**Micro digital servo for glider wings**

**Who and why**
- Builders of moulded model gliders need a servo that lies inside a thin wing and still holds a large flap at speed.

**Performance at 8.4 V**
- Peak torque 0.64 N m, on arms from 10 mm long, for gusts of half a second
- Steady holding torque 0.16 N m
- 60 degrees in 0.07 s; travel 60 degrees each way
- Free play at the arm under 1 degree

**Fit**
- Depth between the wing's skins: 10.2 mm, label included
- At most 27 mm tall over the output, 17 mm of it below the mounting face, and 38 mm long without the loose lead
- Existing frames: four 2 mm holes on 28.6 x 6 mm, screw heads up to 4 mm across; older frames have one 2 mm hole at each end, 27 mm apart
- Output axis on the frame's centreline, 6.4 mm from the middle of the holes
- Standard arms: 25-tooth spline, 5.9 mm across, M2.5 centre screw
- Under 13 g without the lead

**Supply and signal**
- 3.5 to 8.4 V and a position pulse from the receiver
- Universal three-socket plug at 2.54 mm pitch, on at least 140 mm of lead

**Environment**
- 0 to 40 °C, dry

**Business**
- 30,000 a year
- A premium product: performance comes first, but the cost must suit series production.
- We make small precision drives. Our gear cutters start at module 0.3, and our moulds place a feature only to 0.1 mm.

The designer's answer:

**Ten millimetres of wing**

The skins leave 10.2 mm. I make the case 10 mm thick, and a 0.1 mm film label on one side brings it to 10.1. The frame limits the length: holes 28.6 mm apart with 4 mm heads leave 24.6 mm for the body, and I take 23.2.

The peak torque means 64 N at the end of a 10 mm arm. The speed, 60 degrees in 0.07 s, is 857 degrees a second or 143 rpm.

Walls of 0.8 mm leave 8.4 mm inside, so the motor can be 8 mm across. I choose a coreless one, 8 x 12 mm, that runs free at 43,000 rpm and gives 4.3 mN m at 2.3 A. Lying along the case, it would have to fit between the end wall and the 0.8 mm wall round the output's lower bearing. Even with a 24.6 mm body that space is 13.6 mm, which leaves 1.6 mm for a pinion and a face gear. So it stands upright at the far end, shaft up, and every axis is parallel to the output.

**Five meshes in a narrow room**

43,000 / 143 allows a ratio of about 300, but the winding must first spin up. It weighs about 0.4 g at 3.2 mm from its axis, which adds some 0.004 s, so at 286 the 60 degrees would take 0.071 s. I take 254, which makes it 0.063 s and leaves something for drag and stopping. The driver passes about 2.2 A, or 4.1 mN m. With 65% efficiency assumed for the train, the output gets 4.1 x 254 x 0.65 = 0.68 N m.

Beside the gears the walls are 0.7 mm, so the room is about 8.5 mm wide and my largest wheel is 8.2 mm. The last two meshes are 11 to 26 teeth at module 0.3 and 10 to 30 at module 0.25, together 7.1 to 1. With four meshes, the first two would need 6 each. At module 0.15, even a nine-tooth pinion would then want a wheel of 54 teeth, 8.3 mm across. That leaves 0.1 mm a side, which a mould error can take up. Five meshes it is, the first three at module 0.15: 10/26, 9/31 and 11/44.

In a straight row the centre distances add up to 20.4 mm and would end outside the case. I fold the train back over the motor, with the first and second gears on opposite sides of the centreline.

The last wheel carries 0.64 N m / 3.9 mm = 164 N, or 175 N square to the tooth. Its face is 3.9 mm wide, so load over width and module is 164 / (3.9 x 0.3) = 140 MPa. A form factor near 4 puts the root at about 560 MPa. The flanks, with radii of 0.56 and 1.33 mm at the pitch point, see about 2,000 MPa. The mesh before it is worse: 79 / (1.95 x 0.25) = 162 MPa, so about 650 at the root and 2,200 on the flanks. That calls for a hard case over a tough core: 16MnCr5, case-hardened. Such flanks endure only about 1,500 MPa without limit, so their life under gusts has to be worked out, and the faces widened if it is short.

Four meshes are too fine for our hobs, so I mould the gears from steel powder, each wheel and pinion in one piece. The bores are sized before hardening, with 0.01 mm of nominal play on fixed, ground pins.

**Keeping the axes in place**

A case split lengthwise would be easy to fill, but both bearing seats and the holes of the most loaded pin would be half in each shell. I stack three tiers instead, with seams at 3 and 10 mm, so each seat is a full circle in one piece. They are moulded in PA6 with 30% glass. Milled aluminium would hold the axes better, but at twice the density and with machine time on every face.

At module 0.15 the teeth overlap by only 0.3 mm, and a mould error of 0.1 would take a third of that. So the pin holes are drilled in a jig from the bearing seat of the same tier, to a position of 0.04 mm, and the hole for the motor's nose is reamed in the same way.

The fourth pin is the worst loaded, as both its meshes push the same way: 164 + 79 = 243 N. Its two ends take 116 and 127 N on seats 1.5 mm across and just over 2 mm long, which is 37 to 39 MPa on the nylon. The third pin's lower end has 66 N on 1 x 1.35 mm, or 49 MPa. That the holes stay tight isn't shown; a warm creep test must tell whether these seats need more length. The hump over the motor gives the other pins their length above the gears.

**The output**

The arm overhangs, so the shaft needs two supports far apart. A bearing that passed over the 5.9 mm spline would have a 6 mm bore and be 10 mm outside, as wide as the case. The upper one, 4 x 7 x 2 mm, therefore goes on from below, and the output gear is pressed on behind it. A lug on the gear clamps the inner ring against the shaft's shoulder. The lower bearing is 2.5 x 7 x 2.5 mm.

With the gear and a 10 mm arm pulling the same way, the upper bearing carries 175 x 3.4 / 8.8 + 64 x 12.45 / 8.8 = 158 N. Its static rating is about 115 N. A bronze bush would take the load but wear into free play. An 8 mm ring would thin the side walls from 1.5 to 1 mm, just where they carry this load. I keep the small ball bearing for now, but the overload at peak has still to be settled with the buyer; steady load is a quarter of it.

The output gear is a sector. Its ends meet a rib in the top case at 70 degrees, past the 60 that the controller uses and well inside the potentiometer's 220-degree track.

**Under the output**

A hollow potentiometer sits under the lower bearing, on a flat at the shaft's end that is nominally 0.03 mm tight. Below it lies an 11 x 8.2 mm board with parts on both faces. The logic runs at 3 V, so that it still works from 3.5. Four separately switched transistors drive the motor, and a shunt lets the controller limit the current to 2.3 A and protect the winding.

The lead leaves through a soft boot whose neck is squeezed between the middle case and the cover, to keep a pull off the solder.

**Putting it together**

The motor goes in from below with its pinion on; the pinion is 1.9 mm across and passes the 2 mm nose hole. The lower bearing and the finished output group follow from above. The fourth wheel lies under the upper bearing, so that gear slides in from the side before its pin. Then come the other gears, grease and the top case, which two posts guide before the pins enter.

The potentiometer, wired board, boot and cover go in from below. Four M1 x 12 screws run through the cover and the middle tier into the top case. For new gears, the label and the end sticker are peeled off, as they bridge the upper seam; then the screws come out, and the top case is pulled off the pins and the upper bearing while the shaft is held down. The motor and the potentiometer are bonded in, so they are not field spares.

**Against the brief**

- Peak torque: 0.68 N m calculated for 0.64, with a cold winding; to be tested. Missed on a 10 mm arm, where the upper bearing exceeds its static rating. A question to the buyer: may full torque be kept for arms from 20 mm, where this bearing carries 68 + 32 x 12.45 / 8.8 = 113 N? That is barely under its rating, and only at 0.64 N m; the torque test must show whether the current limit has to come down to hold it there. The lower one can see 134 N when the loads oppose, to be checked against its maker's rating.
- Half-second gusts: the winding is estimated to bear 0.8 s from cold; to be tested. Its torque is missed when the servo drives against the gust: half a second at 18 W warms 0.4 g of copper by over 50 K, which adds a fifth to its resistance and leaves 0.68 / 1.2 = 0.57 N m, or less after a long hold. The motor needs a winding that still gives 3.9 mN m when hot, and a current limit to suit.
- Steady torque: 0.45 A, or 0.84 mN m, gives 0.139 N m when driving, under 0.16. Friction helps when the servo only holds, and even a train without any would hold 0.84 x 254 = 0.21 N m; to be tested warm.
- Speed: the free speed is 43,000 / 254 = 169 rpm against 143, or 0.059 s for 60 degrees. Spinning up the winding makes it 0.063 s, under 0.07 only before drag and stopping, which have to be worked out. The time with starting and stopping is to be tested.
- Travel: met, 60 degrees each way with stops at 70. Driven into a stop at peak torque, the rib sees about 70 MPa, so the controller must stay off it.
- Free play: about 0.8 degrees as drawn. We can't grind hardened bores this small, and the widest would make it 1.4. So the third and fourth gears are gauged, and rejected if the bore is more than 0.003 mm over nominal. The backlash then gives 0.47 degrees, the first two gears at their widest 0.12 and these two 0.39, together 0.98. A fourth pin hole 0.02 mm out of place adds 0.02 x 2 tan 20° / 3.9, or 0.2 degrees, at the last mesh alone, and pins at the thin end of m6, 0.003 mm under the drawn size, add 0.1. Missed at that worst case, so every servo is measured at the arm and given tighter gears if it reaches 1 degree. The limit keeps 0.008 of a 0.021 mm spread: over half of these two gears may be scrapped, which costs money.
- Depth: 10.1 mm as drawn. That leaves 0.1 mm for the spread of the mouldings, to be checked on the first parts.
- Height and length: met, 24 mm tall, 15.1 below the mounting face, 33.9 long with tabs and boot.
- Frames, output position, arms and plug: met. The tabs have two holes and a forked slot at each end; the slots leave room for screw heads up to 3.8 mm across. If older frames use 4 mm heads too, that is a miss and the body must lose 0.1 mm at each end: another question to the buyer.
- Mass: 11.3 g by estimate, under 13; to be weighed.
- Lead: met, 160 mm.
- Supply, signal and 0 to 40 °C: to be tested. The case is not sealed, which suits a dry wing.
- Volume: moulded parts suit 30,000 a year. Cost: not costed; drilling, sizing, grinding and scrapped gears are what to watch.

**Before release**

The model that follows has no cure yet for the upper bearing's overload on short arms. The buyer's answers on arms and screw heads hold up its release, and so does the stronger motor, which isn't in the model either.

design.py (build123d, millimetres) builds the pieces and their assembly, and ends with product, the parts list, where each made piece names the folder of its shop programs. Its other words: bodies: what moves as one, the first standing still; joins: how the copies of a body hold; joints: a tree, each at 0 in the pose drawn; couples: gears, screws, belts and cables; cables: drawn only; order: each copy with the way it comes from, and how far; show: about six seconds of the product at work; yearly: how many are made in a year; spec: the ratings, loads, sizes and flows of such a product; drives: what moves each axis; tolerances: datums, sizes and fits that matter, by piece. Part 1 of 2:

FILE: design.py
"""Micro digital coreless servo, 10 mm thick: three-part nylon case, five metal spur meshes, ball-raced 25-tooth output."""
import math
from collections import namedtuple
from functools import cache

from build123d import *


# Case, outside
LENGTH, WIDTH = 23.2, 10
DECK_Z, HUMP_Z = 20, 23
LOWER_SEAM_Z, UPPER_SEAM_Z, SEAM_BREAK = 3, 10, 0.1
CORNER_R, EDGE_R = 0.5, 0.3
DRAFT = 0.5
NOSE_X, NOSE_WIDTH = -3.1, 3.8  # the hump's flanks run back from its nose at 45 degrees
TAB_SPAN, TAB_Z, TAB_THICK = 32.4, 15.1, 1.2
MOUNT_PITCH, MOUNT_D = (28.6, 6), 2  # four holes for the airframe's screws
FORK_PITCH, FORK_WIDTH = 27, 2
DIMPLE_D, DIMPLE_DEEP, PIP_D, PIP_HIGH = 1.6, 0.2, 0.6, 0.15  # round mark in the middle of the deck
NOTCH, NOTCH_HIGH = 2.2, 0.6  # corner notches for the screw heads
LABEL, LABEL_Z = (18, 10), 10
STICKER, STICKER_Z = (5, 10), 8.4
FILM = 0.1

# Case, inside
WALL, GEAR_WALL = 0.8, 0.7  # the walls beside the wheels are thinner
INSIDE_R, FLOOR_R, SPIGOT_CORNER_R = 0.2, 0.15, 0.35
SPIGOT_PLAY, REGISTER_PLAY = 0.01, 0.03  # a side: the top case on its spigot, which lines up the pin holes, and the cover's lips
SCREW_INSET, SCREW_BOSS_R = 1.1, 1.05
SLEEVE_R, SLEEVE_Z = 1.3, 4.1  # the middle case's screw bosses thicken above the board
SCREW_D, SCREW_PITCH, SCREW_LENGTH, SCREW_HEAD_D = 1, 0.25, 12, 1.8
SCREW_THREAD, SCREW_RECESS = 4, (1.1, 0.25, 0.4)
SCREW_CLEAR_D, SCREW_PILOT_D, SCREW_PILOT_DEEP = 1.1, 0.85, 3.3
GEAR_DECK_Z, GEAR_DECK_THICK = 10.8, 1.5
TOWER_R, TOWER_WIDTH, TOWER_TOP_Z = 4.8, 7.4, 14.2
TOWER_FRONT_X, POST_THICK = -1.9, 1.2  # two posts at the tower's front guide the top case before the pins enter it
WINDOW, FRONT_WINDOW, WINDOW_DRAFT = (5.6, 8.2), (4.45, 3.6), 3.5  # the tower is open where the motor fills the case's width, and toward the fourth pinion
RIB_X, RIB_THICK, RIB_Y = (-0.8, 3.2, 6.4), 0.7, 3.55  # ribs that trap the board and key the potentiometer
LIP_LENGTH, LIP_HIGH = 1, 0.7
BLOCK_FRONT = 3.6  # width of the bearing blocks' fronts
SADDLE, BRACE = 4, 2  # lengths of the third pin's boss and of the second pin's rib, both in the way of the load
LEAD_IN, EDGE_BREAK = 0.3, 0.15  # the second where a wall is too thin for the first
CLEAR = 0.2  # between what turns and the mouldings, and behind the motor

# Output; the spline is the hobby standard 25T, 5.9 across, with an M2.5 arm screw
OUTPUT = (6.4, 0)
SPLINE_TEETH, SPLINE_D, SPLINE_ROOT_D, SPLINE_LAND = 25, 5.9, 5.3, 0.14
SPLINE_TOP_Z, SPLINE_CHAMFER, SPLINE_RUN_OUT = 24, (0.35, 0.5), 0.2  # the grooves end in short ramps on the collar
COLLAR_D, COLLAR_Z, DECK_HOLE_D = 6, 19.55, 6.2
ARM_THREAD_D, ARM_THREAD_PITCH, ARM_SINK_D = 2.5, 0.45, 3.7
ARM_THREAD_DEEP, ARM_DRILL_D, ARM_DRILL_DEEP = 4, 2.05, 5.2
HUB_BORE_D, HUB_PRESS = 3, 0.025  # the output gear is pressed on the shaft's neck, both ground
KEY_FLAT, KEY_HIGH, KEY_PLAY = 1.3, 0.7, 0.02  # a D-shaped lip leads the gear onto the neck's flat, so that it fits one way only
LUG = (1.85, 2.5, 130)  # a lug on the gear, behind the fourth wheel's reach, clamps the upper inner ring to the shaft's shoulder
JOURNAL_PLAY, END_PLAY = 0.004, 0.1
STUB_D, STUB_END_Z, STUB_FLAT = 1.8, 5.7, 0.6  # the flat, this far from the axis, sits tight in the potentiometer's rotor
STUB_BAND = 0.02  # each way, of the stub's diameter and of its flat's place, as sintered
TRAVEL, SPEED, STALL_TORQUE = 60, 857, 0.64  # degrees each way, degrees a second, N m
STOP_ANGLE, STOP_RIB_ANGLE, STOP_RIB_R = 70, 22, 3.5  # the output gear's end teeth meet a rib in the top case

Bearing = namedtuple("Bearing", "bore inner outside wide z")
UPPER_BEARING = Bearing(4, 4.8, 7, 2, 17.35)  # MR74
LOWER_BEARING = Bearing(2.5, 3.8, 7, 2.5, 8.3)  # 692X
RING = 0.4  # radial thickness of an outer ring
SEAT_PRESS = (0.02, 0.04)  # the upper is light, as the top case is pushed onto its ring
SEAT_BAND, SHOULDER_BAND = (-0.045, 0.04), 0.06  # as moulded
SHOULDER_HOLE_D = 4.8  # under the lower ring; it centres the potentiometer

# Motor, potentiometer and board
VOLTS = 8.4
STALL_AMPS, MOTOR_RPM, MOTOR_STALL = 2.3, 43000, 4.3  # the torque in mN m
MOTOR = (-6.05, 0)
MOTOR_D, MOTOR_LENGTH, MOTOR_FACE_Z, MOTOR_PLAY = 8, 12, 13.4, 0.06
MOTOR_NOSE_D, MOTOR_NOSE_HIGH, MOTOR_NOSE_PLAY, MOTOR_TAIL_HIGH = 2, 0.5, 0.01, 0.4
MOTOR_SHAFT_D, MOTOR_PINION_PRESS = 0.7, 0.01
MOTOR_PINION_BAND, MOTOR_PINION_RA = (-0.004, 0.003), 0.8  # of the pinion's sized bore, so that every one grips its shaft
CAN_WALL, AIR_GAP, WINDING, WINDING_DISC = 0.45, 0.15, 0.4, 0.6
MAGNET_LENGTH, COMMUTATOR, TERMINAL = 9, (1.6, 1.1), (1.4, 0.8, 0.15)
MOTOR_PINION_Z, MOTOR_PINION_FACE = 14, 0.9
MOTOR_WIRE_D, MOTOR_WIRE_Y, MOTOR_PAD_X = 0.5, 2.7, -0.9
POT_D, POT_Z, POT_HIGH, POT_TAIL, POT_ROTOR_D = 7, 5.4, 2.2, 3.8, 3.4
POT_SPIGOT, POT_DISC, POT_DISC_Z = 0.5, (5.4, 0.6), 1  # the disc carries the wiper
POT_BORE_D, POT_FLAT, UNIT_PLAY = 1.82, 0.56, 0.1
POT_FLOAT = 0.15  # of the rotor, each way: more than the output's end play, so no thrust reaches the wiper
POT_PIN_X, POT_PIN_PITCH, POT_PIN_D, POT_PIN_LENGTH, POT_HOLE_D = 3.4, 1.4, 0.4, 2.9, 0.6
BOARD_X, BOARD_WIDTH, BOARD_THICK, BOARD_NOTCH = (-1.7, 9.3), 8.2, 0.8, (1.1, 0.65)
LEAD_PAD_X = 7.95

# Gear train, from the motor to the output: module, pinion teeth, wheel teeth, the wheel's underside and face width, backlash
Mesh = namedtuple("Mesh", "module pinion wheel z face backlash")
MESHES = (
    Mesh(0.15, 10, 26, 14.35, 0.55, 0.025),
    Mesh(0.15, 9, 31, 16.1, 0.8, 0.025),
    Mesh(0.15, 11, 44, 17.35, 1.4, 0.025),
    Mesh(0.25, 10, 30, 15.1, 1.95, 0.025),
    Mesh(0.3, 11, 26, 11, 3.9, 0.015),
)
PRESSURE_ANGLE, SHIFT = 20, 0.35  # pinions are shifted out and wheels in, and the backlash comes off the wheels
FLOAT_UNDER, FLOAT_OVER = 0.05, 0.15  # end play under and over each gear; the board has the same over it
RUNNING_PLAY = 0.01  # of each gear's sized bore on its ground pin; with the backlash, 0.8 degrees at the output
BORE_BAND = (-0.005, 0.016)  # of those bores, as close as they stay through hardening
BORE_LIMIT = 0.003  # the third and fourth gears are gauged and rejected above this, to keep the output's free play under 1 degree with pins of the drawn size in their places
WELL = (3.3, 0.8)  # in the fourth wheel: the top case's boss reaches down into it, for a longer seat
SHANK = (1.8, 0.95)  # the first gear is plain between its wheel and its pinion
GATE_POCKETS, GATE_POCKET_DEEP = ((1.2, 0.7), (1.4, 0.7), (2.2, 1.1), (2.5, 1.1)), 0.1  # radius and size; they sink each wheel's gate, clear of its pad

# The four compound gears: pin diameter, length and foot, and the free end of the pinion
Spindle = namedtuple("Spindle", "d length foot_z pinion_end_z")
SPINDLES = (
    Spindle(0.6, 6, MOTOR_FACE_Z, 17),
    Spindle(0.6, 6, 14.6, 18.85),
    Spindle(1, 7.8, MOTOR_FACE_Z, 15.05),
    Spindle(1.5, 10.5, 8.5, 10.95),
)
SECOND_PIN_ANGLE, THIRD_PIN_ANGLE = 184, 187  # where each stands, seen from the next
PIN_PRESS, PIN_HEADROOM = 0.005, 0.1  # the pins are m6, and so tight in the drilled holes of both case halves
PAD_WALL = 0.5  # the pad that each gear stands on, round its pin
AXIS_POSITION = 0.04  # zone of each hole round its place from the bearing seat; a mould here holds only 0.1, so the holes are drilled in a jig
PIN_HOLE_BAND, DRILL_POINT = (-0.02, 0.005), 118  # nylon closes in behind the drill

# Boot, lead and plug; the plug is the universal receiver plug, three sockets at 2.54 pitch
LEAD_Z, WIRE_D, LEAD_LENGTH = 2.3, 1.2, 160
BOOT_LENGTH, BOOT_ROOT, BOOT_TIP, BOOT_R, BOOT_DRAFT = 6, (6, 4.2), (5.7, 2.8), 0.45, 4
BOOT_SEAM = (0.08, 0.15)  # a fine ridge at half height, along both sides and round the tip: how proud and how wide
BOOT_WINDOW, BOOT_FLANGE, BOOT_FLANGE_THICK = (4.6, 2.1), (5.3, 2.9), 0.7
BOOT_SQUEEZE, BOOT_GROOVE = 0.2, 0.7  # the case screws clamp the boot's neck, and with it the lead
LEAD_HEADING, LEAD_BEND = 15, ((22, 1), (42.4, 5.7))
COIL_RUN, COIL_R = 18, 11  # the rest of the lead lies in a coil of a turn and a half
PLUG, PLUG_PITCH, PLUG_KEY = (14, 7.8, 2.6), 2.54, 0.6
CONTACT, CONTACT_X, HEADER_PIN, PLUG_MOUTH, PLUG_LATCH = (9, 1.6, 1.6), 4, 0.64, 1, (2.5, 1.3)

# Sizes that follow from those above
UP = (Align.CENTER, Align.CENTER, Align.MIN)
DOWN = (Align.CENTER, Align.CENTER, Align.MAX)
SLOPE, MITRE = math.tan(math.radians(DRAFT)), math.tan(math.radians(45 / 2))
SCREW_GRID = (LENGTH - 2 * SCREW_INSET, WIDTH - 2 * SCREW_INSET)
CEILING_Z, HUMP_CEILING_Z = DECK_Z - WALL, HUMP_Z - WALL
POT_TOP_Z, SHOULDER_Z = POT_Z + POT_HIGH, UPPER_BEARING.z + UPPER_BEARING.wide
UPPER_SEAT_R, LOWER_SEAT_R = ((bearing.outside - press) / 2 for bearing, press in zip((UPPER_BEARING, LOWER_BEARING), SEAT_PRESS))
JOURNALS = [bearing.bore - JOURNAL_PLAY for bearing in (UPPER_BEARING, LOWER_BEARING)]
NECK_D, HUB_Z = HUB_BORE_D + HUB_PRESS, LOWER_BEARING.z + LOWER_BEARING.wide + END_PLAY
WINDING_R = MOTOR_D / 2 - CAN_WALL - AIR_GAP
MOTOR_BACK_Z = MOTOR_FACE_Z - MOTOR_LENGTH
CENTRES = [m.module * (m.pinion + m.wheel) / 2 for m in MESHES]


def polar(radius, degrees, origin=(0, 0)):
    return (origin[0] + radius * math.cos(math.radians(degrees)), origin[1] + radius * math.sin(math.radians(degrees)))


def direction(a, b):
    return math.degrees(math.atan2(b[1] - a[1], b[0] - a[0]))


def level(z):
    return Plane.XY.offset(z)


def gear_axes():
    """Motor, four pins and output, each a centre distance from the next."""
    fourth = polar(CENTRES[4], 180, OUTPUT)
    third = polar(CENTRES[3], THIRD_PIN_ANGLE, fourth)
    second = polar(CENTRES[2], SECOND_PIN_ANGLE, third)
    across = math.dist(MOTOR, second)
    corner = math.degrees(math.acos((CENTRES[0] ** 2 + across**2 - CENTRES[1] ** 2) / (2 * CENTRES[0] * across)))
    return [MOTOR, polar(CENTRES[0], direction(MOTOR, second) - corner, MOTOR), second, third, fourth, OUTPUT]


def gear_turns():
    """How far each gear is turned at neutral, so that a tooth stands in a gap at every mesh."""
    turns = [180 / MESHES[4].wheel]
    for k in reversed(range(len(MESHES))):
        line, mesh = direction(AXES[k], AXES[k + 1]), MESHES[k]
        turns.insert(0, (line + ((line + 180 - turns[0]) * mesh.wheel - 180) / mesh.pinion) % 360)
    return turns


def gear_ends(k):
    """Lower and upper end face of compound gear k."""
    mesh, end = MESHES[k], SPINDLES[k].pinion_end_z
    return (mesh.z, end) if end > mesh.z else (end, mesh.z + mesh.face)


def tip_radius(module, teeth, shift):
    return module * (teeth / 2 + 1 + shift)


def well_deep(k):
    return WELL[1] if k == 3 else 0


def boss_z(k):
    """Underside of the top case's boss over compound gear k."""
    return gear_ends(k)[1] + FLOAT_OVER - well_deep(k)


def gear_bore(k):
    return SPINDLES[k].d + PIN_PRESS + RUNNING_PLAY


AXES = gear_axes()
TURNS = gear_turns()


# Sketches


@cache
def toothed(module, teeth, shift, backlash=0):
    """A spur gear, one tooth on +x. Each root is one arc that is tangent to both involute flanks."""
    angle, pitch = math.radians(PRESSURE_ANGLE), 360 / teeth
    base = module * teeth / 2 * math.cos(angle)
    tip = tip_radius(module, teeth, shift)
    root = tip - 2.25 * module
    at_base = (math.pi / 2 + 2 * shift * math.tan(angle) - backlash / module) / teeth + math.tan(angle) - angle

    def flank(radius):
        """Half the tooth's angle and the flank's lean at that radius; inside the base circle the flank is radial."""
        lean = math.acos(min(base / radius, 1))
        return at_base - math.tan(lean) + lean, lean

    # The flank's foot lies where the root arc just reaches the root circle
    foot = root + module / 2
    for _ in range(12):
        half, lean = flank(foot)
        gap = math.pi / teeth - half
        foot += root - foot * (math.cos(gap) - math.sin(gap) * math.tan((math.pi / 2 - gap - lean) / 2))
    radii = [foot + (tip - foot) * share for share in (0, 0.1, 0.2, 0.35, 0.5, 0.75, 1)]
    points = [(r, math.degrees(flank(r)[0])) for r in radii]
    with BuildSketch(mode=Mode.PRIVATE) as gear:
        with BuildLine():
            for middle in (tooth * pitch for tooth in range(teeth)):
                rising, falling = ([polar(r, middle + side * half) for r, half in points] for side in (-1, 1))
                Spline(*rising)
                ThreePointArc(rising[-1], polar(tip, middle), falling[-1])
                Spline(*reversed(falling))
                ThreePointArc(falling[0], polar(root, middle + pitch / 2), polar(foot, middle + pitch - points[0][1]))
        make_face()
    return gear.sketch


def wheel_sketch(mesh):
    return toothed(mesh.module, mesh.wheel, -SHIFT, mesh.backlash)


def pinion_sketch(mesh):
    return toothed(mesh.module, mesh.pinion, SHIFT)


def sector(inner, outer, angle):
    """Part of a ring, centred on +x."""
    with BuildSketch(mode=Mode.PRIVATE) as sketch:
        with BuildLine():
            rim = CenterArc((0, 0), outer, -angle / 2, angle)
            bore = CenterArc((0, 0), inner, -angle / 2, angle)
            Line(rim @ 0, bore @ 0)
            Line(rim @ 1, bore @ 1)
        make_face()
    return sketch.sketch


def corners_sketch(radius):
    """The four corners, each out to that radius round its screw."""
    with BuildSketch(mode=Mode.PRIVATE) as sketch:
        with GridLocations(LENGTH, WIDTH, 2, 2):
            RectangleRounded(2 * (SCREW_INSET + radius), 2 * (SCREW_INSET + radius), radius)
    return sketch.sketch


def outline_sketch():
    with BuildSketch(mode=Mode.PRIVATE) as sketch:
        RectangleRounded(LENGTH, WIDTH, CORNER_R)
    return sketch.sketch


def room_sketch(wall, play=0, corner=INSIDE_R):
    """The inside of the case: a rectangle less the four screw bosses."""
    with BuildSketch(mode=Mode.PRIVATE) as sketch:
        Rectangle(LENGTH - 2 * (wall + play), WIDTH - 2 * (wall + play))
        add(corners_sketch(SCREW_BOSS_R + play), mode=Mode.SUBTRACT)
        fillet(sketch.vertices().group_by(lambda v: abs(v.X))[-1] + sketch.vertices().group_by(lambda v: abs(v.Y))[-1], corner)
    return sketch.sketch


def hump_sketch(inset=0):
    """The hump's plan, or what lies that far inside it."""
    back, side, nose = inset - LENGTH / 2, WIDTH / 2 - inset, NOSE_X - inset
    half = NOSE_WIDTH / 2 - inset * MITRE
    shoulder = nose - (side - half)
    with BuildSketch(mode=Mode.PRIVATE) as sketch:
        Polygon((back, -side), (shoulder, -side), (nose, -half), (nose, half), (shoulder, side), (back, side), align=None)
        fillet(sketch.vertices(), CORNER_R)
    return sketch.sketch


def block_sketch(x, front, sweep=1):
    """All that lies on the lead's side of a front at x, whose wings are swept back (1) or forward (-1) by 45 degrees."""
    half, wing_x, wing_y = front / 2, x + sweep * WIDTH / 2, (front + WIDTH) / 2
    with BuildSketch(mode=Mode.PRIVATE) as sketch:
        Polygon((x, half), (x, -half), (wing_x, -wing_y), (LENGTH, -wing_y), (LENGTH, wing_y), (wing_x, wing_y), align=None)
    return sketch.sketch


# Case


def drafted(sketch, root_z, end_z, angle=DRAFT):
    """The sketch extruded from root_z, narrowing by the mould's draft toward end_z."""
    with BuildPart(mode=Mode.PRIVATE) as prism:
        with BuildSketch(level(root_z)):
            add(sketch)
        extrude(amount=end_z - root_z)
        draft(prism.faces().filter_by(Axis.Z, reverse=True), Plane((0, 0, root_z), z_dir=(0, 0, end_z - root_z)), angle)
    return prism.part


def room(wall, mouth_z, floor_z):
    """The hollow of a case part, rounded at its floor."""
    with BuildPart(mode=Mode.PRIVATE) as hollow:
        add(drafted(room_sketch(wall), mouth_z, floor_z))
        fillet(hollow.edges().group_by(Axis.Z)[-1 if floor_z > mouth_z else 0], FLOOR_R)
    return hollow.part


def pin_hole(d, deep, lead_in):
    """A drilled hole along +z, from its moulded lead-in to the drill's point."""
    point = d / 2 / math.tan(math.radians(DRILL_POINT / 2))
    with BuildPart(mode=Mode.PRIVATE) as hole:
        with BuildSketch(Plane.XZ):
            Polygon((0, 0), (d / 2 + lead_in, 0), (d / 2, lead_in), (d / 2, deep), (0, deep + point), align=None)
        revolve(axis=Axis.Z)
    return hole.part


@cache
def gear_room():
    """The room under the top case, with its bearing block and pin bosses."""
    with BuildPart(mode=Mode.PRIVATE) as hollow:
        add(room(GEAR_WALL, UPPER_SEAM_Z, HUMP_CEILING_Z))
        # The deck's underside, up to the hump's nose
        with BuildSketch(level(CEILING_Z)):
            add(block_sketch(NOSE_X - WALL, NOSE_WIDTH - 2 * WALL * MITRE, -1))
        extrude(amount=HUMP_Z - CEILING_Z, mode=Mode.SUBTRACT)
        # Block round the upper bearing
        with BuildSketch(level(UPPER_BEARING.z)):
            add(block_sketch(OUTPUT[0] - UPPER_BEARING.outside / 2 - WALL, BLOCK_FRONT))
        extrude(amount=CEILING_Z - UPPER_BEARING.z, mode=Mode.SUBTRACT)
        # A boss over each gear; the first two are ribbed to the side walls, the fourth is tied to the block over its whole width
        for k, spindle in enumerate(SPINDLES):
            with BuildSketch(mode=Mode.PRIVATE) as boss:
                with Locations(AXES[k + 1]):
                    Circle(spindle.d / 2 + WALL)
                    if k < 2:
                        Rectangle(GEAR_WALL, WIDTH / 2, align=(Align.CENTER, (Align.MIN, Align.MAX)[k]))
                    if k == 3:
                        Rectangle(CENTRES[4] - UPPER_SEAT_R - WALL / 2, spindle.d + 2 * WALL, align=(Align.MIN, Align.CENTER))
            add(drafted(boss.sketch, HUMP_Z, gear_ends(k)[1] + FLOAT_OVER), mode=Mode.SUBTRACT)
        with Locations((*AXES[4], boss_z(3))):
            Cylinder(WELL[0] / 2 - CLEAR, WELL[1], align=UP, mode=Mode.SUBTRACT)
        # The third wheel sweeps past the first and the fourth pin's boss
        with BuildSketch(level(boss_z(1))):
            with Locations(AXES[3]):
                Circle(tip_radius(MESHES[2].module, MESHES[2].wheel, -SHIFT) + CLEAR)
                Circle(CENTRES[3] / 2, mode=Mode.SUBTRACT)
            add(room_sketch(GEAR_WALL + FLOOR_R), mode=Mode.INTERSECT)
        extrude(amount=MESHES[3].z - boss_z(1))
    return hollow.part


@cache
def motor_room():
    """The motor's bore with its lead-in under the gear deck, and the tower's three windows."""
    ceiling, radius = GEAR_DECK_Z - GEAR_DECK_THICK, (MOTOR_D + MOTOR_PLAY) / 2
    mouth = ceiling - FLOOR_R
    with BuildSketch() as bore:
        with Locations(MOTOR):
            Circle(radius + SLOPE * (MOTOR_FACE_Z - mouth))
    with BuildSketch() as windows:
        with Locations(MOTOR):
            Rectangle(*WINDOW)
            Rectangle(*FRONT_WINDOW, align=(Align.MIN, Align.CENTER))
    with BuildPart(mode=Mode.PRIVATE) as hollow:
        with Locations((*MOTOR, ceiling)):
            Cone(radius + LEAD_IN, radius, LEAD_IN, align=UP)
            Box(LENGTH, TOWER_WIDTH, LEAD_IN, align=UP, mode=Mode.INTERSECT)
        add(drafted(bore.sketch, mouth, MOTOR_FACE_Z))
        add(drafted(windows.sketch, mouth, MOTOR_FACE_Z, WINDOW_DRAFT))
    return hollow.part


def stop_sketch():
    """The stop rib, and the end wall thickened round the output gear to back it."""
    reach = tip_radius(MESHES[4].module, MESHES[4].wheel, -SHIFT) + CLEAR
    with BuildSketch(mode=Mode.PRIVATE) as sketch:
        add(block_sketch(OUTPUT[0] + reach, 2 * reach * MITRE, -1))
        with Locations(OUTPUT):
            add(sector(STOP_RIB_R, reach + GEAR_WALL / 2, STOP_RIB_ANGLE))
        Rectangle(LENGTH - GEAR_WALL, WIDTH - GEAR_WALL, mode=Mode.INTERSECT)
    return sketch.sketch


@cache
def make_top_case():
    tab_top = TAB_Z + TAB_THICK
    with BuildPart() as hump:
        add(drafted(hump_sketch(), tab_top, HUMP_Z))
        fillet(hump.edges().group_by(Axis.Z)[-1], EDGE_R)
    with BuildPart() as case:
        # Body above and below the tabs
        add(drafted(outline_sketch(), tab_top, DECK_Z))
        fillet(case.edges().group_by(Axis.Z)[-1], EDGE_R)
        add(hump.part)
        add(drafted(outline_sketch(), TAB_Z, UPPER_SEAM_Z))
        chamfer(case.edges().group_by(Axis.Z)[0], SEAM_BREAK)
        # Forked mounting tabs
        with BuildSketch(level(TAB_Z)) as tabs:
            Rectangle(TAB_SPAN, WIDTH)
            with GridLocations(TAB_SPAN, 1, 2, 1):
                SlotCenterToCenter(TAB_SPAN - FORK_PITCH, FORK_WIDTH, mode=Mode.SUBTRACT)
            fillet([v for v in tabs.vertices() if abs(v.X) > TAB_SPAN / 2 - 0.01], CORNER_R)
            with GridLocations(*MOUNT_PITCH, 2, 2):
                Circle(MOUNT_D / 2, mode=Mode.SUBTRACT)
        extrude(amount=TAB_THICK)
        add(gear_room(), mode=Mode.SUBTRACT)
        # Upper bearing seat and the hole for the spline
        with Locations((*OUTPUT, UPPER_BEARING.z)):
            Cylinder(UPPER_SEAT_R, UPPER_BEARING.wide, align=UP, mode=Mode.SUBTRACT)
            Cone(UPPER_SEAT_R + LEAD_IN, UPPER_SEAT_R, LEAD_IN, align=UP, mode=Mode.SUBTRACT)
            Cylinder(DECK_HOLE_D / 2, HUMP_Z - UPPER_BEARING.z, align=UP, mode=Mode.SUBTRACT)
        add(drafted(stop_sketch(), CEILING_Z - WALL, GEAR_DECK_Z + CLEAR))
        # Blind holes for the pins' upper ends
        for k, spindle in enumerate(SPINDLES):
            with Locations((*AXES[k + 1], boss_z(k))):
                add(pin_hole(spindle.d, spindle.foot_z + spindle.length + PIN_HEADROOM - boss_z(k), LEAD_IN), mode=Mode.SUBTRACT)
        # Pilot holes for the case screws
        with Locations(level(UPPER_SEAM_Z)), GridLocations(*SCREW_GRID, 2, 2):
            Cylinder(SCREW_PILOT_D / 2, SCREW_PILOT_DEEP, align=UP, mode=Mode.SUBTRACT)
        # Round mark
        with Locations((0, 0, DECK_Z - DIMPLE_DEEP)):
            Cone(DIMPLE_D / 2 - DIMPLE_DEEP, DIMPLE_D / 2, DIMPLE_DEEP, align=UP, mode=Mode.SUBTRACT)
            Cylinder(PIP_D / 2, PIP_HIGH, align=UP)
    return case.part


@cache
def make_middle_case():
    ceiling = GEAR_DECK_Z - GEAR_DECK_THICK
    board_top = LOWER_SEAM_Z + BOARD_THICK
    nose = MOTOR_NOSE_D / 2
    spigot = room_sketch(GEAR_WALL, SPIGOT_PLAY, SPIGOT_CORNER_R)
    with BuildSketch() as tower:
        with Locations(MOTOR):
            Circle(TOWER_R)
            Rectangle(2 * TOWER_R + 1, TOWER_WIDTH, mode=Mode.INTERSECT)
        with Locations((TOWER_FRONT_X, 0)):
            Rectangle(POST_THICK, WIDTH, align=(Align.MAX, Align.CENTER))
            Rectangle(LENGTH, WIDTH, align=(Align.MAX, Align.CENTER), mode=Mode.INTERSECT)
        add(spigot, mode=Mode.INTERSECT)
    with BuildPart() as turret:
        add(drafted(tower.sketch, UPPER_SEAM_Z, TOWER_TOP_Z))
        chamfer(turret.edges().group_by(Axis.Z)[-1], LEAD_IN)
    with BuildSketch() as sleeves:
        add(corners_sketch(SLEEVE_R))
        Rectangle(LENGTH - WALL, WIDTH - WALL, mode=Mode.INTERSECT)
    with BuildSketch() as ribs:
        with Locations(*[(x, 0) for x in RIB_X]):
            Rectangle(RIB_THICK + 2 * SLOPE * (ceiling - board_top), WIDTH - WALL)
        Rectangle(LENGTH, 2 * RIB_Y, mode=Mode.SUBTRACT)
    with BuildPart() as case:
        # Walls, and the gear deck that is the top case's spigot
        add(drafted(outline_sketch(), LOWER_SEAM_Z, UPPER_SEAM_Z))
        with BuildSketch(level(UPPER_SEAM_Z)):
            add(spigot)
        extrude(amount=GEAR_DECK_Z - UPPER_SEAM_Z)
        chamfer(case.edges().group_by(Axis.Z)[-1], LEAD_IN)
        with Locations((*MOTOR, UPPER_SEAM_Z)):
            Box(WINDOW[0], WIDTH, GEAR_DECK_Z - UPPER_SEAM_Z, align=UP, mode=Mode.SUBTRACT)
        add(turret.part)
        add(room(WALL, LOWER_SEAM_Z, ceiling), mode=Mode.SUBTRACT)
        for sleeve in sleeves.faces():
            add(drafted(sleeve, ceiling, SLEEVE_Z))
        # Block round the lower bearing; the potentiometer lies against its underside
        with BuildSketch(level(POT_TOP_Z)):
            add(block_sketch(OUTPUT[0] - LOWER_BEARING.outside / 2 - WALL, BLOCK_FRONT))
            Rectangle(LENGTH - WALL, WIDTH - WALL, mode=Mode.INTERSECT)
            with Locations(AXES[4]):
                Rectangle(SPINDLES[3].d + 2 * WALL, SPINDLES[3].d + 2 * WALL)
        extrude(amount=ceiling - POT_TOP_Z)
        # Ribs down to the board
        for rib in ribs.faces():
            add(drafted(rib, ceiling, board_top + FLOAT_OVER))
        # The second pin's rib and the third pin's saddle
        with Locations((*AXES[2], TOWER_TOP_Z)):
            Box(WALL, BRACE, gear_ends(1)[0] - CLEAR - TOWER_TOP_Z, align=(Align.CENTER, Align.MAX, Align.MIN))
        with BuildSketch(level(TOWER_TOP_Z)):
            with Locations(AXES[3]):
                SlotOverall(SADDLE, SPINDLES[2].d + 2 * PAD_WALL, rotation=90)
        extrude(amount=gear_ends(2)[0] - CLEAR - TOWER_TOP_Z)
        # A pad under each gear
        for k, spindle in enumerate(SPINDLES):
            foot = GEAR_DECK_Z if k == 3 else TOWER_TOP_Z
            with Locations((*AXES[k + 1], foot)):
                Cylinder(spindle.d / 2 + PAD_WALL, gear_ends(k)[0] - FLOAT_UNDER - foot, align=UP)
        add(motor_room(), mode=Mode.SUBTRACT)
        # The hole that centres the motor's nose, wider round the pinion
        with Locations((*MOTOR, MOTOR_FACE_Z)):
            Cylinder(nose, MOTOR_NOSE_HIGH, align=UP, mode=Mode.SUBTRACT)
            Cone(nose + EDGE_BREAK, nose, EDGE_BREAK, align=UP, mode=Mode.SUBTRACT)
        with Locations((*MOTOR, MOTOR_FACE_Z + MOTOR_NOSE_HIGH)):
            Cylinder(tip_radius(MESHES[0].module, MESHES[0].pinion, SHIFT) + EDGE_BREAK, HUMP_Z - DECK_Z, align=UP, mode=Mode.SUBTRACT)
        # Holes for the pins; two of them stand on the motor's face
        for k, spindle in enumerate(SPINDLES):
            mouth = gear_ends(k)[0] - FLOAT_UNDER
            with Locations((*AXES[k + 1], mouth)):
                add(pin_hole(spindle.d, mouth - spindle.foot_z, EDGE_BREAK), rotation=(180, 0, 0), mode=Mode.SUBTRACT)
        # Lower bearing seat
        with Locations((*OUTPUT, LOWER_BEARING.z)):
            Cylinder(LOWER_SEAT_R, GEAR_DECK_Z - LOWER_BEARING.z, align=UP, mode=Mode.SUBTRACT)
            Cylinder(SHOULDER_HOLE_D / 2, LOWER_BEARING.z - POT_TOP_Z, align=DOWN, mode=Mode.SUBTRACT)
        with Locations((*OUTPUT, GEAR_DECK_Z)):
            Cone(LOWER_SEAT_R, LOWER_SEAT_R + LEAD_IN, LEAD_IN, align=DOWN, mode=Mode.SUBTRACT)
        # Screw holes, and the upper part of the boot's window
        with Locations(level(LOWER_SEAM_Z)), GridLocations(*SCREW_GRID, 2, 2):
            Cylinder(SCREW_CLEAR_D / 2, UPPER_SEAM_Z - LOWER_SEAM_Z, align=UP, mode=Mode.SUBTRACT)
        with Locations((LENGTH / 2, 0, LEAD_Z)):
            Box(3 * WALL, *BOOT_WINDOW, mode=Mode.SUBTRACT)
    return case.part


@cache
def make_bottom_cover():
    lip_x = SCREW_GRID[0] / 2 - SCREW_BOSS_R - REGISTER_PLAY - LIP_LENGTH / 2
    lip_y = WIDTH / 2 - WALL - REGISTER_PLAY
    with BuildPart() as cover:
        add(drafted(outline_sketch(), LOWER_SEAM_Z, 0))
        fillet(cover.edges().group_by(Axis.Z)[0], EDGE_R)
        add(room(WALL, LOWER_SEAM_Z, WALL), mode=Mode.SUBTRACT)
        # Ribs under the board, and the feet of the lips
        with BuildSketch(level(WALL)):
            with Locations(*[(x, 0) for x in RIB_X]):
                Rectangle(RIB_THICK, WIDTH - WALL)
            with GridLocations(2 * lip_x + WALL / 2, 1, 2, 1):
                Rectangle(LIP_LENGTH + WALL / 2, WIDTH - WALL)
            Rectangle(LENGTH, 2 * RIB_Y, mode=Mode.SUBTRACT)
        extrude(amount=LOWER_SEAM_Z - WALL)
        # Four lips register in the middle case's corners
        with BuildSketch(level(LOWER_SEAM_Z)):
            with GridLocations(2 * lip_x, lip_y + RIB_Y, 2, 2):
                RectangleRounded(LIP_LENGTH, lip_y - RIB_Y, INSIDE_R)
        extrude(amount=LIP_HIGH)
        chamfer(cover.edges().group_by(Axis.Z)[-1], EDGE_BREAK)
        # Notches and holes for the screws, and the lower part of the boot's window
        extrude(corners_sketch(NOTCH - SCREW_INSET), NOTCH_HIGH, mode=Mode.SUBTRACT)
        with GridLocations(*SCREW_GRID, 2, 2):
            Cylinder(SCREW_CLEAR_D / 2, LOWER_SEAM_Z, align=UP, mode=Mode.SUBTRACT)
        with Locations((LENGTH / 2, 0, LEAD_Z)):
            Box(3 * WALL, *BOOT_WINDOW, mode=Mode.SUBTRACT)
    return cover.part


def boot_section(size):
    """The boot across the lead: its sides lean in from the parting line."""
    y, z = size[0] / 2, size[1] / 2
    lean = z * math.tan(math.radians(BOOT_DRAFT))
    with BuildSketch(mode=Mode.PRIVATE) as sketch:
        Polygon((y, 0), (y - lean, z), (lean - y, z), (-y, 0), (lean - y, -z), (y - lean, -z), align=None)
        fillet([v for v in sketch.vertices() if abs(v.Y) > z / 2], BOOT_R)
    return sketch.sketch


def lead_slot():
    with BuildSketch(mode=Mode.PRIVATE) as sketch:
        SlotCenterToCenter(2 * WIRE_D, WIRE_D)
    return sketch.sketch


@cache
def make_boot():
    """Origin on the lead's axis, at the case's end wall."""
    with BuildPart() as boot:
        for x, size in ((0, BOOT_ROOT), (BOOT_LENGTH, BOOT_TIP)):
            with BuildSketch(Plane.YZ.offset(x)):
                add(boot_section(size))
        loft(ruled=True)
        fillet(boot.edges().group_by(Axis.X)[-1], EDGE_R)
        # Seam
        root, tip, end = BOOT_ROOT[0] / 2 + BOOT_SEAM[0], BOOT_TIP[0] / 2 + BOOT_SEAM[0], BOOT_LENGTH + BOOT_SEAM[0]
        with BuildSketch() as seam:
            Polygon((0, -root), (end, -tip), (end, tip), (0, root), align=None)
            fillet(seam.vertices().group_by(Axis.X)[-1], EDGE_R + BOOT_SEAM[0])
        extrude(amount=BOOT_SEAM[1] / 2, both=True)
        # The case's wall lies in the groove between root and flange
        with BuildSketch(Plane.YZ):
            Rectangle(BOOT_WINDOW[0], BOOT_WINDOW[1] + BOOT_SQUEEZE)
        extrude(amount=-BOOT_GROOVE)
        with BuildSketch(Plane.YZ.offset(-BOOT_GROOVE)):
            RectangleRounded(*BOOT_FLANGE, EDGE_R)
        extrude(amount=-BOOT_FLANGE_THICK)
        with BuildSketch(Plane.YZ):
            add(lead_slot())
        extrude(amount=end, both=True, mode=Mode.SUBTRACT)
    return boot.part


def make_film(size):
    with BuildPart() as film:
        with BuildSketch():
            RectangleRounded(*size, CORNER_R)
        extrude(amount=FILM)
    return film.part


def make_side_label():
    return make_film(LABEL)


def make_end_sticker():
    return make_film(STICKER)


# Gears; metal injection moulded in one piece, as modules under 0.3 can't be hobbed here


def compound_gear(k):
    """Wheel on z = 0, pinion above; the pin enters from the wheel's side."""
    mesh, bore, mouth = MESHES[k], gear_bore(k) / 2, well_deep(k)
    (bottom, top), (gate_x, pocket_d) = gear_ends(k), GATE_POCKETS[k]
    with BuildPart() as gear:
        extrude(wheel_sketch(mesh), mesh.face)
        extrude(pinion_sketch(MESHES[k + 1]), top - bottom)
        if k == 0:
            Cylinder(SHANK[0] / 2, mesh.face + SHANK[1], align=UP)
        Cylinder(bore, top - bottom, align=UP, mode=Mode.SUBTRACT)
        if mouth:
            Cylinder(WELL[0] / 2, mouth, align=UP, mode=Mode.SUBTRACT)
        with Locations((0, 0, mouth)):
            Cone(bore + LEAD_IN, bore, LEAD_IN, align=UP, mode=Mode.SUBTRACT)
        with Locations((gate_x, 0, 0)):
            Cylinder(pocket_d / 2, GATE_POCKET_DEEP, align=UP, mode=Mode.SUBTRACT)
    return gear.part


def make_first_gear():
    return compound_gear(0)


def make_second_gear():
    return compound_gear(1)


def make_third_gear():
    return compound_gear(2)


def make_fourth_gear():
    return compound_gear(3)


def make_motor_pinion():
    bore = (MOTOR_SHAFT_D - MOTOR_PINION_PRESS) / 2
    with BuildPart() as pinion:
        extrude(pinion_sketch(MESHES[0]), MOTOR_PINION_FACE)
        Cylinder(bore, MOTOR_PINION_FACE, align=UP, mode=Mode.SUBTRACT)
        Cone(bore + EDGE_BREAK, bore, EDGE_BREAK, align=UP, mode=Mode.SUBTRACT)
    return pinion.part


def output_gear_blank(stock=0):
    """A toothed sector on z = 0, with that much stock in its bore; the hub underneath stops on the lower bearing's inner ring."""
    mesh = MESHES[4]
    tip, hub_r, lip_r = tip_radius(mesh.module, mesh.wheel, -SHIFT), LOWER_BEARING.inner / 2, NECK_D / 2 + KEY_PLAY
    with BuildSketch(level(mesh.face)) as flat:
        with Locations((KEY_FLAT + KEY_PLAY, 0)):
            Rectangle(LUG[0] - KEY_FLAT, HUB_BORE_D, align=(Align.MIN, Align.CENTER))
    with BuildPart() as gear:
        # Filled out to the middle of the teeth at +-90 degrees, then cut away between the two stop faces
        with BuildSketch():
            add(wheel_sketch(mesh), rotation=TURNS[5])
            add(sector(hub_r, tip, 180))
            add(sector(STOP_RIB_R - CLEAR, tip + CLEAR, 2 * STOP_ANGLE + STOP_RIB_ANGLE), mode=Mode.SUBTRACT)
        extrude(amount=mesh.face)
        Cylinder(hub_r, mesh.z - HUB_Z, align=DOWN)
        with BuildSketch(level(mesh.face)):
            add(sector(*LUG))
        extrude(amount=UPPER_BEARING.z - mesh.z - mesh.face)
        # Bore, and over it the lip with its flat and lead-in
        with Locations((0, 0, mesh.face - KEY_HIGH)):
            Cylinder(HUB_BORE_D / 2 - stock, mesh.face, align=DOWN, mode=Mode.SUBTRACT)
            Cylinder(lip_r, KEY_HIGH, align=UP, mode=Mode.SUBTRACT)
        extrude(flat.sketch, -KEY_HIGH)
        with Locations((0, 0, mesh.face)):
            Cone(lip_r, lip_r + LEAD_IN, LEAD_IN, align=DOWN, mode=Mode.SUBTRACT)
    return gear.part


def make_output_gear():
    return output_gear_blank()


def spline_sketch():
    pitch = 360 / SPLINE_TEETH
    land = math.degrees(SPLINE_LAND / SPLINE_D)
    corners = ((SPLINE_D / 2, -land), (SPLINE_D / 2, land), (SPLINE_ROOT_D / 2, pitch / 2 - land), (SPLINE_ROOT_D / 2, pitch / 2 + land))
    with BuildSketch(mode=Mode.PRIVATE) as sketch:
        Polygon(*[polar(r, tooth * pitch + a) for tooth in range(SPLINE_TEETH) for r, a in corners], align=None)
    return sketch.sketch


def output_shaft_blank(stock=0):
    """The shaft before its arm thread, with that much stock on the neck and both journals. Its z is the servo's."""
    crown = SPLINE_D / 2 - SPLINE_CHAMFER[0]
    upper, lower, neck = (d / 2 + stock for d in (*JOURNALS, NECK_D))
    shoulder, stub, seat_z = UPPER_BEARING.inner / 2, STUB_D / 2, MESHES[4].z
    with BuildPart() as shaft:
        with BuildSketch(level(DECK_Z)):
            add(spline_sketch())
        extrude(amount=SPLINE_TOP_Z - DECK_Z)
        with Locations((0, 0, SPLINE_TOP_Z)):
            Cone(crown + SPLINE_D * SPLINE_CHAMFER[0] / SPLINE_CHAMFER[1], crown, SPLINE_D, align=DOWN, mode=Mode.INTERSECT)
        # From below: the stub that turns the potentiometer, lower journal, neck, upper journal, shoulder, collar and the grooves' run-out
        with BuildSketch(Plane.XZ):
            Polygon((0, STUB_END_Z), (stub - LEAD_IN, STUB_END_Z), (stub, STUB_END_Z + LEAD_IN), (stub, LOWER_BEARING.z),
                    (lower - LEAD_IN, LOWER_BEARING.z), (lower, LOWER_BEARING.z + LEAD_IN), (lower, seat_z), (neck, seat_z + LEAD_IN), (neck, UPPER_BEARING.z),
                    (upper - LEAD_IN, UPPER_BEARING.z), (upper, UPPER_BEARING.z + LEAD_IN), (upper, SHOULDER_Z),
                    (shoulder, SHOULDER_Z), (shoulder, COLLAR_Z), (COLLAR_D / 2, COLLAR_Z), (COLLAR_D / 2, DECK_Z),
                    (crown, DECK_Z + SPLINE_RUN_OUT), (0, DECK_Z + SPLINE_RUN_OUT), align=None)
        revolve(axis=Axis.Z)
        # Flats for the output gear and the potentiometer, which face the same way
        with Locations((KEY_FLAT, 0, seat_z)):
            Box(NECK_D, NECK_D, MESHES[4].face + CLEAR, align=(Align.MIN, Align.CENTER, Align.MIN), mode=Mode.SUBTRACT)
        with BuildSketch(Plane.XZ):
            Polygon((STUB_FLAT - LEAD_IN, STUB_END_Z), (STUB_D, STUB_END_Z), (STUB_D, LOWER_BEARING.z), (STUB_FLAT, LOWER_BEARING.z), (STUB_FLAT, STUB_END_Z + LEAD_IN), align=None)
        extrude(amount=STUB_D, both=True, mode=Mode.SUBTRACT)
    return shaft.part


def make_output_shaft():
    with BuildPart() as shaft:
        add(output_shaft_blank())
        with Locations((0, 0, SPLINE_TOP_Z)):
            CounterSinkHole(ARM_THREAD_D / 2, ARM_SINK_D / 2, ARM_THREAD_DEEP, 90)
            Hole(ARM_DRILL_D / 2, ARM_DRILL_DEEP)
    return shaft.part


def make_board():
    with BuildPart() as board:
        with BuildSketch():
            with Locations((sum(BOARD_X) / 2, 0)):
                Rectangle(BOARD_X[1] - BOARD_X[0], BOARD_WIDTH)
            with Locations((BOARD_X[1], 0)), GridLocations(1, BOARD_WIDTH, 1, 2):
                RectangleRounded(2 * BOARD_NOTCH[0], 2 * BOARD_NOTCH[1], CORNER_R, mode=Mode.SUBTRACT)
            with Locations((POT_PIN_X, 0)), GridLocations(1, POT_PIN_PITCH, 1, 3):
                Circle(POT_HOLE_D / 2, mode=Mode.SUBTRACT)
        extrude(amount=BOARD_THICK)
    return board.part


# Bought parts


def make_inner_ring(bearing):
    with BuildPart() as ring:
        Cylinder(bearing.inner / 2, bearing.wide, align=UP)
        Cylinder(bearing.bore / 2, bearing.wide, align=UP, mode=Mode.SUBTRACT)
    return ring.part


def make_outer_ring(bearing):
    """With balls and cage, which lie back from the faces."""
    with BuildPart() as ring:
        Cylinder(bearing.outside / 2, bearing.wide, align=UP)
        chamfer(ring.edges().filter_by(GeomType.CIRCLE), 0.08)
        Cylinder(bearing.inner / 2 + 0.02, bearing.wide, align=UP, mode=Mode.SUBTRACT)
        with Locations((0, 0, 0), (0, 0, bearing.wide)):
            Cylinder(bearing.outside / 2 - RING, 0.5, mode=Mode.SUBTRACT)
    return ring.part


def make_pin(spindle):
    with BuildPart() as pin:
        Cylinder((spindle.d + PIN_PRESS) / 2, spindle.length, align=UP)
        chamfer(pin.edges().filter_by(GeomType.CIRCLE), spindle.d / 10)
    return pin.part


def make_case_screw():
    with BuildPart() as screw:
        Cylinder(SCREW_HEAD_D / 2, NOTCH_HIGH, align=UP)
        fillet(screw.edges().group_by(Axis.Z)[-1], NOTCH_HIGH / 3)
        Cylinder(SCREW_D / 2, SCREW_LENGTH, align=DOWN)
        with Locations((0, 0, NOTCH_HIGH)), PolarLocations(0, 2, angular_range=180):
            Box(*SCREW_RECESS, align=DOWN, mode=Mode.SUBTRACT)
    return screw.part


def make_motor_stator():
    """Can, brush cap and the fixed magnet; the front face lies on z = 0."""
    with BuildPart() as stator:
        Cylinder(MOTOR_D / 2, MOTOR_LENGTH, align=DOWN)
        fillet(stator.edges().filter_by(GeomType.CIRCLE), EDGE_R)
        with Locations((0, 0, -CAN_WALL)):
            Cylinder(WINDING_R + AIR_GAP, MOTOR_LENGTH - 3 * CAN_WALL, align=DOWN, mode=Mode.SUBTRACT)
        Cylinder(WINDING_R - WINDING - AIR_GAP, MAGNET_LENGTH, align=DOWN)
        Cylinder((MOTOR_NOSE_D - MOTOR_NOSE_PLAY) / 2, MOTOR_NOSE_HIGH, align=UP)
        with Locations((0, 0, -MOTOR_LENGTH)):
            Cylinder(MOTOR_NOSE_D / 2, MOTOR_TAIL_HIGH, align=DOWN)
            with GridLocations(1, 2 * MOTOR_WIRE_Y, 1, 2):
                Box(*TERMINAL, align=DOWN)
        Cylinder((MOTOR_SHAFT_D + REGISTER_PLAY) / 2, 2 * (MOTOR_LENGTH - CAN_WALL + UNIT_PLAY), mode=Mode.SUBTRACT)
    return stator.part


def make_motor_rotor():
    """Shaft, commutator, disc and cup winding."""
    tail, disc_top = CAN_WALL - MOTOR_LENGTH, -MAGNET_LENGTH - AIR_GAP
    with BuildPart() as rotor:
        with Locations((0, 0, disc_top - WINDING_DISC)):
            Cylinder(WINDING_R, MAGNET_LENGTH, align=UP)
            Cylinder(COMMUTATOR[0] / 2, COMMUTATOR[1], align=DOWN)
        with Locations((0, 0, disc_top)):
            Cylinder(WINDING_R - WINDING, MAGNET_LENGTH, align=UP, mode=Mode.SUBTRACT)
        with Locations((0, 0, tail)):
            Cylinder(MOTOR_SHAFT_D / 2, MOTOR_PINION_Z + MOTOR_PINION_FACE - MOTOR_FACE_Z - tail, align=UP)
        chamfer(rotor.edges().group_by(Axis.Z)[-1], MOTOR_SHAFT_D / 10)
    return rotor.part


def make_pot_body():
    """Its underside lies on z = 0; the spigot on top centres it under the lower bearing."""
    with BuildPart() as body:
        with BuildSketch():
            Circle(POT_D / 2)
            Rectangle(POT_TAIL, POT_D, align=(Align.MAX, Align.CENTER))
        extrude(amount=POT_HIGH)
        Cylinder(SHOULDER_HOLE_D / 2 - REGISTER_PLAY, POT_HIGH + POT_SPIGOT, align=UP)
        chamfer(body.edges().group_by(Axis.Z)[-1], LEAD_IN)
        Hole(POT_ROTOR_D / 2 + REGISTER_PLAY)
        with Locations((0, 0, POT_DISC_Z)):
            Cylinder(POT_DISC[0] / 2 + UNIT_PLAY, POT_DISC[1] + 2 * POT_FLOAT, mode=Mode.SUBTRACT)
        with Locations((POT_PIN_X - OUTPUT[0], 0, 0)), GridLocations(1, POT_PIN_PITCH, 1, 3):
            Cylinder(POT_PIN_D / 2, POT_PIN_LENGTH, align=DOWN)
    return body.part


def make_pot_rotor():
    with BuildPart() as rotor:
        Cylinder(POT_ROTOR_D / 2, POT_HIGH + POT_SPIGOT, align=UP)
        with Locations((0, 0, POT_DISC_Z)):
            Cylinder(POT_DISC[0] / 2, POT_DISC[1])
        with BuildSketch():
            Circle(POT_BORE_D / 2)
            with Locations((POT_FLAT, 0)):
                Rectangle(POT_BORE_D, POT_BORE_D, align=(Align.MIN, Align.CENTER), mode=Mode.SUBTRACT)
        extrude(amount=POT_HIGH + POT_SPIGOT, mode=Mode.SUBTRACT)
    return rotor.part


def make_plug_housing():
    """The wires enter at x = 0; two bevelled edges key it in the receiver. With the latches up, the signal lies on +y and minus on -y."""
    length, _, high = PLUG
    with BuildPart() as plug:
        Box(*PLUG, align=(Align.MIN, Align.CENTER, Align.CENTER))
        chamfer(plug.edges().filter_by(Axis.X).group_by(Axis.Z)[0], PLUG_KEY)
        with GridLocations(1, PLUG_PITCH, 1, 3):
            Box(CONTACT_X + CONTACT[0], *CONTACT[1:], align=(Align.MIN, Align.CENTER, Align.CENTER), mode=Mode.SUBTRACT)
            Box(2 * length, PLUG_MOUTH, PLUG_MOUTH, mode=Mode.SUBTRACT)
            with Locations((CONTACT_X + CONTACT[0] / 2, 0, high / 2)):
                Box(*PLUG_LATCH, high / 2, mode=Mode.SUBTRACT)
    return plug.part


def make_plug_contact():
    with BuildPart() as contact:
        Box(*CONTACT, align=(Align.MIN, Align.CENTER, Align.CENTER))
        with Locations((CONTACT[0], 0, 0)):
            Box(CONTACT[0], HEADER_PIN, HEADER_PIN, mode=Mode.SUBTRACT)
    return contact.part


# The lead's way


def lead_stations():
    """Place, heading and wire pitch along the middle wire, from the board to the plug's contacts."""
    boot_tip = (LENGTH / 2 + BOOT_LENGTH, 0)
    start = polar(COIL_RUN, LEAD_HEADING, LEAD_BEND[1])
    centre = polar(COIL_R, LEAD_HEADING - 90, start)
    stations = [((LEAD_PAD_X - 0.5, 0), LEAD_Z, 0), ((LENGTH / 2, 0), LEAD_Z, 0), (boot_tip, LEAD_Z, 0), (LEAD_BEND[0], LEAD_Z, direction(*LEAD_BEND)), (LEAD_BEND[1], LEAD_Z, LEAD_HEADING)]
    for turned in range(0, 541, 45):
        drop = min(max((turned - 225) / 90, 0), 1)
        stations.append((polar(COIL_R, LEAD_HEADING + 90 - turned, centre), LEAD_Z + drop * (WIRE_D / 2 - LEAD_Z), LEAD_HEADING - turned))
    rest = LEAD_LENGTH - math.dist(boot_tip, start) - 3 * math.pi * COIL_R
    away, leaves = LEAD_HEADING + 180, stations[-1][0]
    stations.append((polar(rest / 2, away, leaves), WIRE_D / 2, away))
    return [(*s, WIRE_D) for s in stations] + [(polar(rest + x, away, leaves), PLUG[2] / 2, away, PLUG_PITCH) for x in (0, CONTACT_X)]


def lead_wire(side, finish):
    through = [["case", [*polar(side * pitch, heading + 90, place), z], [*polar(1, heading), 0]] for place, z, heading, pitch in LEAD]
    return {"d": WIRE_D, "finish": finish, "through": through}

def motor_wire(side, finish):
    """From a terminal along the motor's back, then up in one bend to its pad under the board."""
    y, low = side * MOTOR_WIRE_Y, MOTOR_BACK_Z - MOTOR_WIRE_D / 2
    rim_x = MOTOR[0] + math.sqrt((MOTOR_D / 2) ** 2 - y**2) - EDGE_R
    way = (([MOTOR[0] + TERMINAL[0] / 2, y, low], [1, 0, 0]), ([rim_x, y, low], [1, 0, 0]), ([MOTOR_PAD_X, y, LOWER_SEAM_Z - MOTOR_WIRE_D / 4], [1, 0, 2]))
    return {"d": MOTOR_WIRE_D, "finish": finish, "through": [["case", place, heading] for place, heading in way]}


LEAD = lead_stations()


def gear_place(k):
    """The first two gears have their pinions up, the others theirs down."""
    mesh = MESHES[k]
    if SPINDLES[k].pinion_end_z > mesh.z:
        return Pos(*AXES[k + 1], mesh.z) * Rot(Z=TURNS[k + 1])
    return Pos(*AXES[k + 1], mesh.z + mesh.face) * Rot(Z=TURNS[k + 1]) * Rot(X=180)


def pin_place(k):
    return Pos(*AXES[k + 1], SPINDLES[k].foot_z)


if __name__ == "__main__":
    screw, small_pin, contact = make_case_screw(), make_pin(SPINDLES[0]), make_plug_contact()
    plug_place = Pos(*LEAD[-2][0], LEAD[-2][1]) * Rot(Z=LEAD[-2][2]) * Rot(X=180)
    side_face = Plane((0, -WIDTH / 2 + SLOPE * (LABEL_Z - LOWER_SEAM_Z) / 4, LABEL_Z), x_dir=(1, 0, 0), z_dir=(0, -1, 0))
    end_face = Plane((-LENGTH / 2 + SLOPE * (STICKER_Z - LOWER_SEAM_Z) / 4, 0, STICKER_Z), x_dir=(0, -1, 0), z_dir=(-1, 0, 0))
    assembly = Compound(children=[
        Location() * make_middle_case(),  # Middle case-1
        Location() * make_top_case(),  # Top case-1
        Location() * make_bottom_cover(),  # Bottom cover-1
        *[place * Pos(Z=NOTCH_HIGH) * Rot(X=180) * screw for place in GridLocations(*SCREW_GRID, 2, 2)],  # Case screw
        Pos(*MOTOR, MOTOR_FACE_Z) * make_motor_stator(),  # Motor stator-1
        Pos(*MOTOR, MOTOR_FACE_Z) * make_motor_rotor(),  # Motor rotor-1
        Pos(*MOTOR, MOTOR_PINION_Z) * Rot(Z=TURNS[0]) * make_motor_pinion(),  # Motor pinion-1
        gear_place(0) * make_first_gear(),  # First gear-1
        gear_place(1) * make_second_gear(),  # Second gear-1
        gear_place(2) * make_third_gear(),  # Third gear-1
        gear_place(3) * make_fourth_gear(),  # Fourth gear-1
        *[pin_place(k) * small_pin for k in (0, 1)],  # Small gear pin
        pin_place(2) * make_pin(SPINDLES[2]),  # Third gear pin-1
        pin_place(3) * make_pin(SPINDLES[3]),  # Fourth gear pin-1
        Pos(*OUTPUT, MESHES[4].z) * make_output_gear(),  # Output gear-1
        Pos(*OUTPUT, 0) * make_output_shaft(),  # Output shaft-1
        Pos(*OUTPUT, UPPER_BEARING.z) * make_inner_ring(UPPER_BEARING),  # Upper bearing inner ring-1
        Pos(*OUTPUT, UPPER_BEARING.z) * make_outer_ring(UPPER_BEARING),  # Upper bearing outer ring-1
        Pos(*OUTPUT, LOWER_BEARING.z) * make_inner_ring(LOWER_BEARING),  # Lower bearing inner ring-1
        Pos(*OUTPUT, LOWER_BEARING.z) * make_outer_ring(LOWER_BEARING),  # Lower bearing outer ring-1
        Pos(*OUTPUT, POT_Z) * make_pot_body(),  # Potentiometer body-1
        Pos(*OUTPUT, POT_Z) * make_pot_rotor(),  # Potentiometer rotor-1
        Pos(Z=LOWER_SEAM_Z) * make_board(),  # Controller board-1
        Pos(LENGTH / 2, 0, LEAD_Z) * make_boot(),  # Cable boot-1
        plug_place * make_plug_housing(),  # Plug housing-1
        *[plug_place * Pos(CONTACT_X, side * PLUG_PITCH) * contact for side in (-1, 0, 1)],  # Plug contact
        side_face.location * make_side_label(),  # Side label-1
        end_face.location * make_end_sticker(),  # End sticker-1
    ])

NYLON = {"material": "PA6-GF30", "finish": "#26221f plastic"}
GEAR_STEEL = {"material": "case-hardening steel 16MnCr5", "finish": "steel"}
MOTOR_UNIT = f"coreless motor 8 x 12, shaft {MOTOR_SHAFT_D}, {VOLTS} V, {MOTOR_RPM} rpm, stall {MOTOR_STALL} mN m at {STALL_AMPS} A"
POT_UNIT = "servo potentiometer 7 mm, 5k linear, 220 degrees, hollow D rotor, three pins"
UPPER_UNIT, LOWER_UNIT = "ball bearing MR74, 4 x 7 x 2", "ball bearing 692X, 2.5 x 7 x 2.5"
PLUG_UNIT = "universal receiver plug, 3 sockets at 2.54, 3 A, crimped on a 160 mm lead"
GEAR_NAMES = ("Motor pinion", "First gear", "Second gear", "Third gear", "Fourth gear", "Output gear")
GEAR_BODIES = ("motor rotor", "first gear", "second gear", "third gear", "fourth gear", "output")
PINS = ("Small gear pin-1", "Small gear pin-2", "Third gear pin-1", "Fourth gear pin-1")
SCREWS = [f"Case screw-{n}" for n in (1, 2, 3, 4)]
CONTACTS = [f"Plug contact-{n}" for n in (1, 2, 3)]
ABOVE, BELOW = [0, 0, 1], [0, 0, -1]


def bought_pin(spindle):
    return {"bought": f"hardened dowel pin {spindle.d} m6 x {spindle.length}, ground, 60 HRC", "material": "bearing steel 100Cr6", "finish": "steel"}


def close_sizes(end):
    """What sets the centre distances and the output's end play in one case half (end 0 under the gears, 1 over them), taken from the seam and the bearing seat."""
    bearing, seat_r = (LOWER_BEARING, UPPER_BEARING)[end], (LOWER_SEAT_R, UPPER_SEAT_R)[end]
    seam, seat = [0, (WIDTH - GEAR_WALL) / 2, UPPER_SEAM_Z], [OUTPUT[0], seat_r, bearing.z + bearing.wide / 2]
    features = [{"at": seat, "size": list(SEAT_BAND)}, {"at": [OUTPUT[0], seat_r - RING / 2, bearing.z + end * bearing.wide], "place": SHOULDER_BAND}]
    for k, spindle in enumerate(SPINDLES):
        z = boss_z(k) + 2 * LEAD_IN if end else spindle.foot_z + LEAD_IN
        features.append({"at": [*polar(spindle.d / 2, 90, AXES[k + 1]), z], "size": list(PIN_HOLE_BAND), "position": AXIS_POSITION})
    if end == 0:
        features.append({"at": [*MOTOR, MOTOR_FACE_Z + LEAD_IN], "d": MOTOR_NOSE_D, "size": "H7", "position": AXIS_POSITION})
    return {"datums": [seam, seat], "features": features}


product = {
    "name": "Micro digital coreless servo, 10 mm",
    "yearly": 30000,
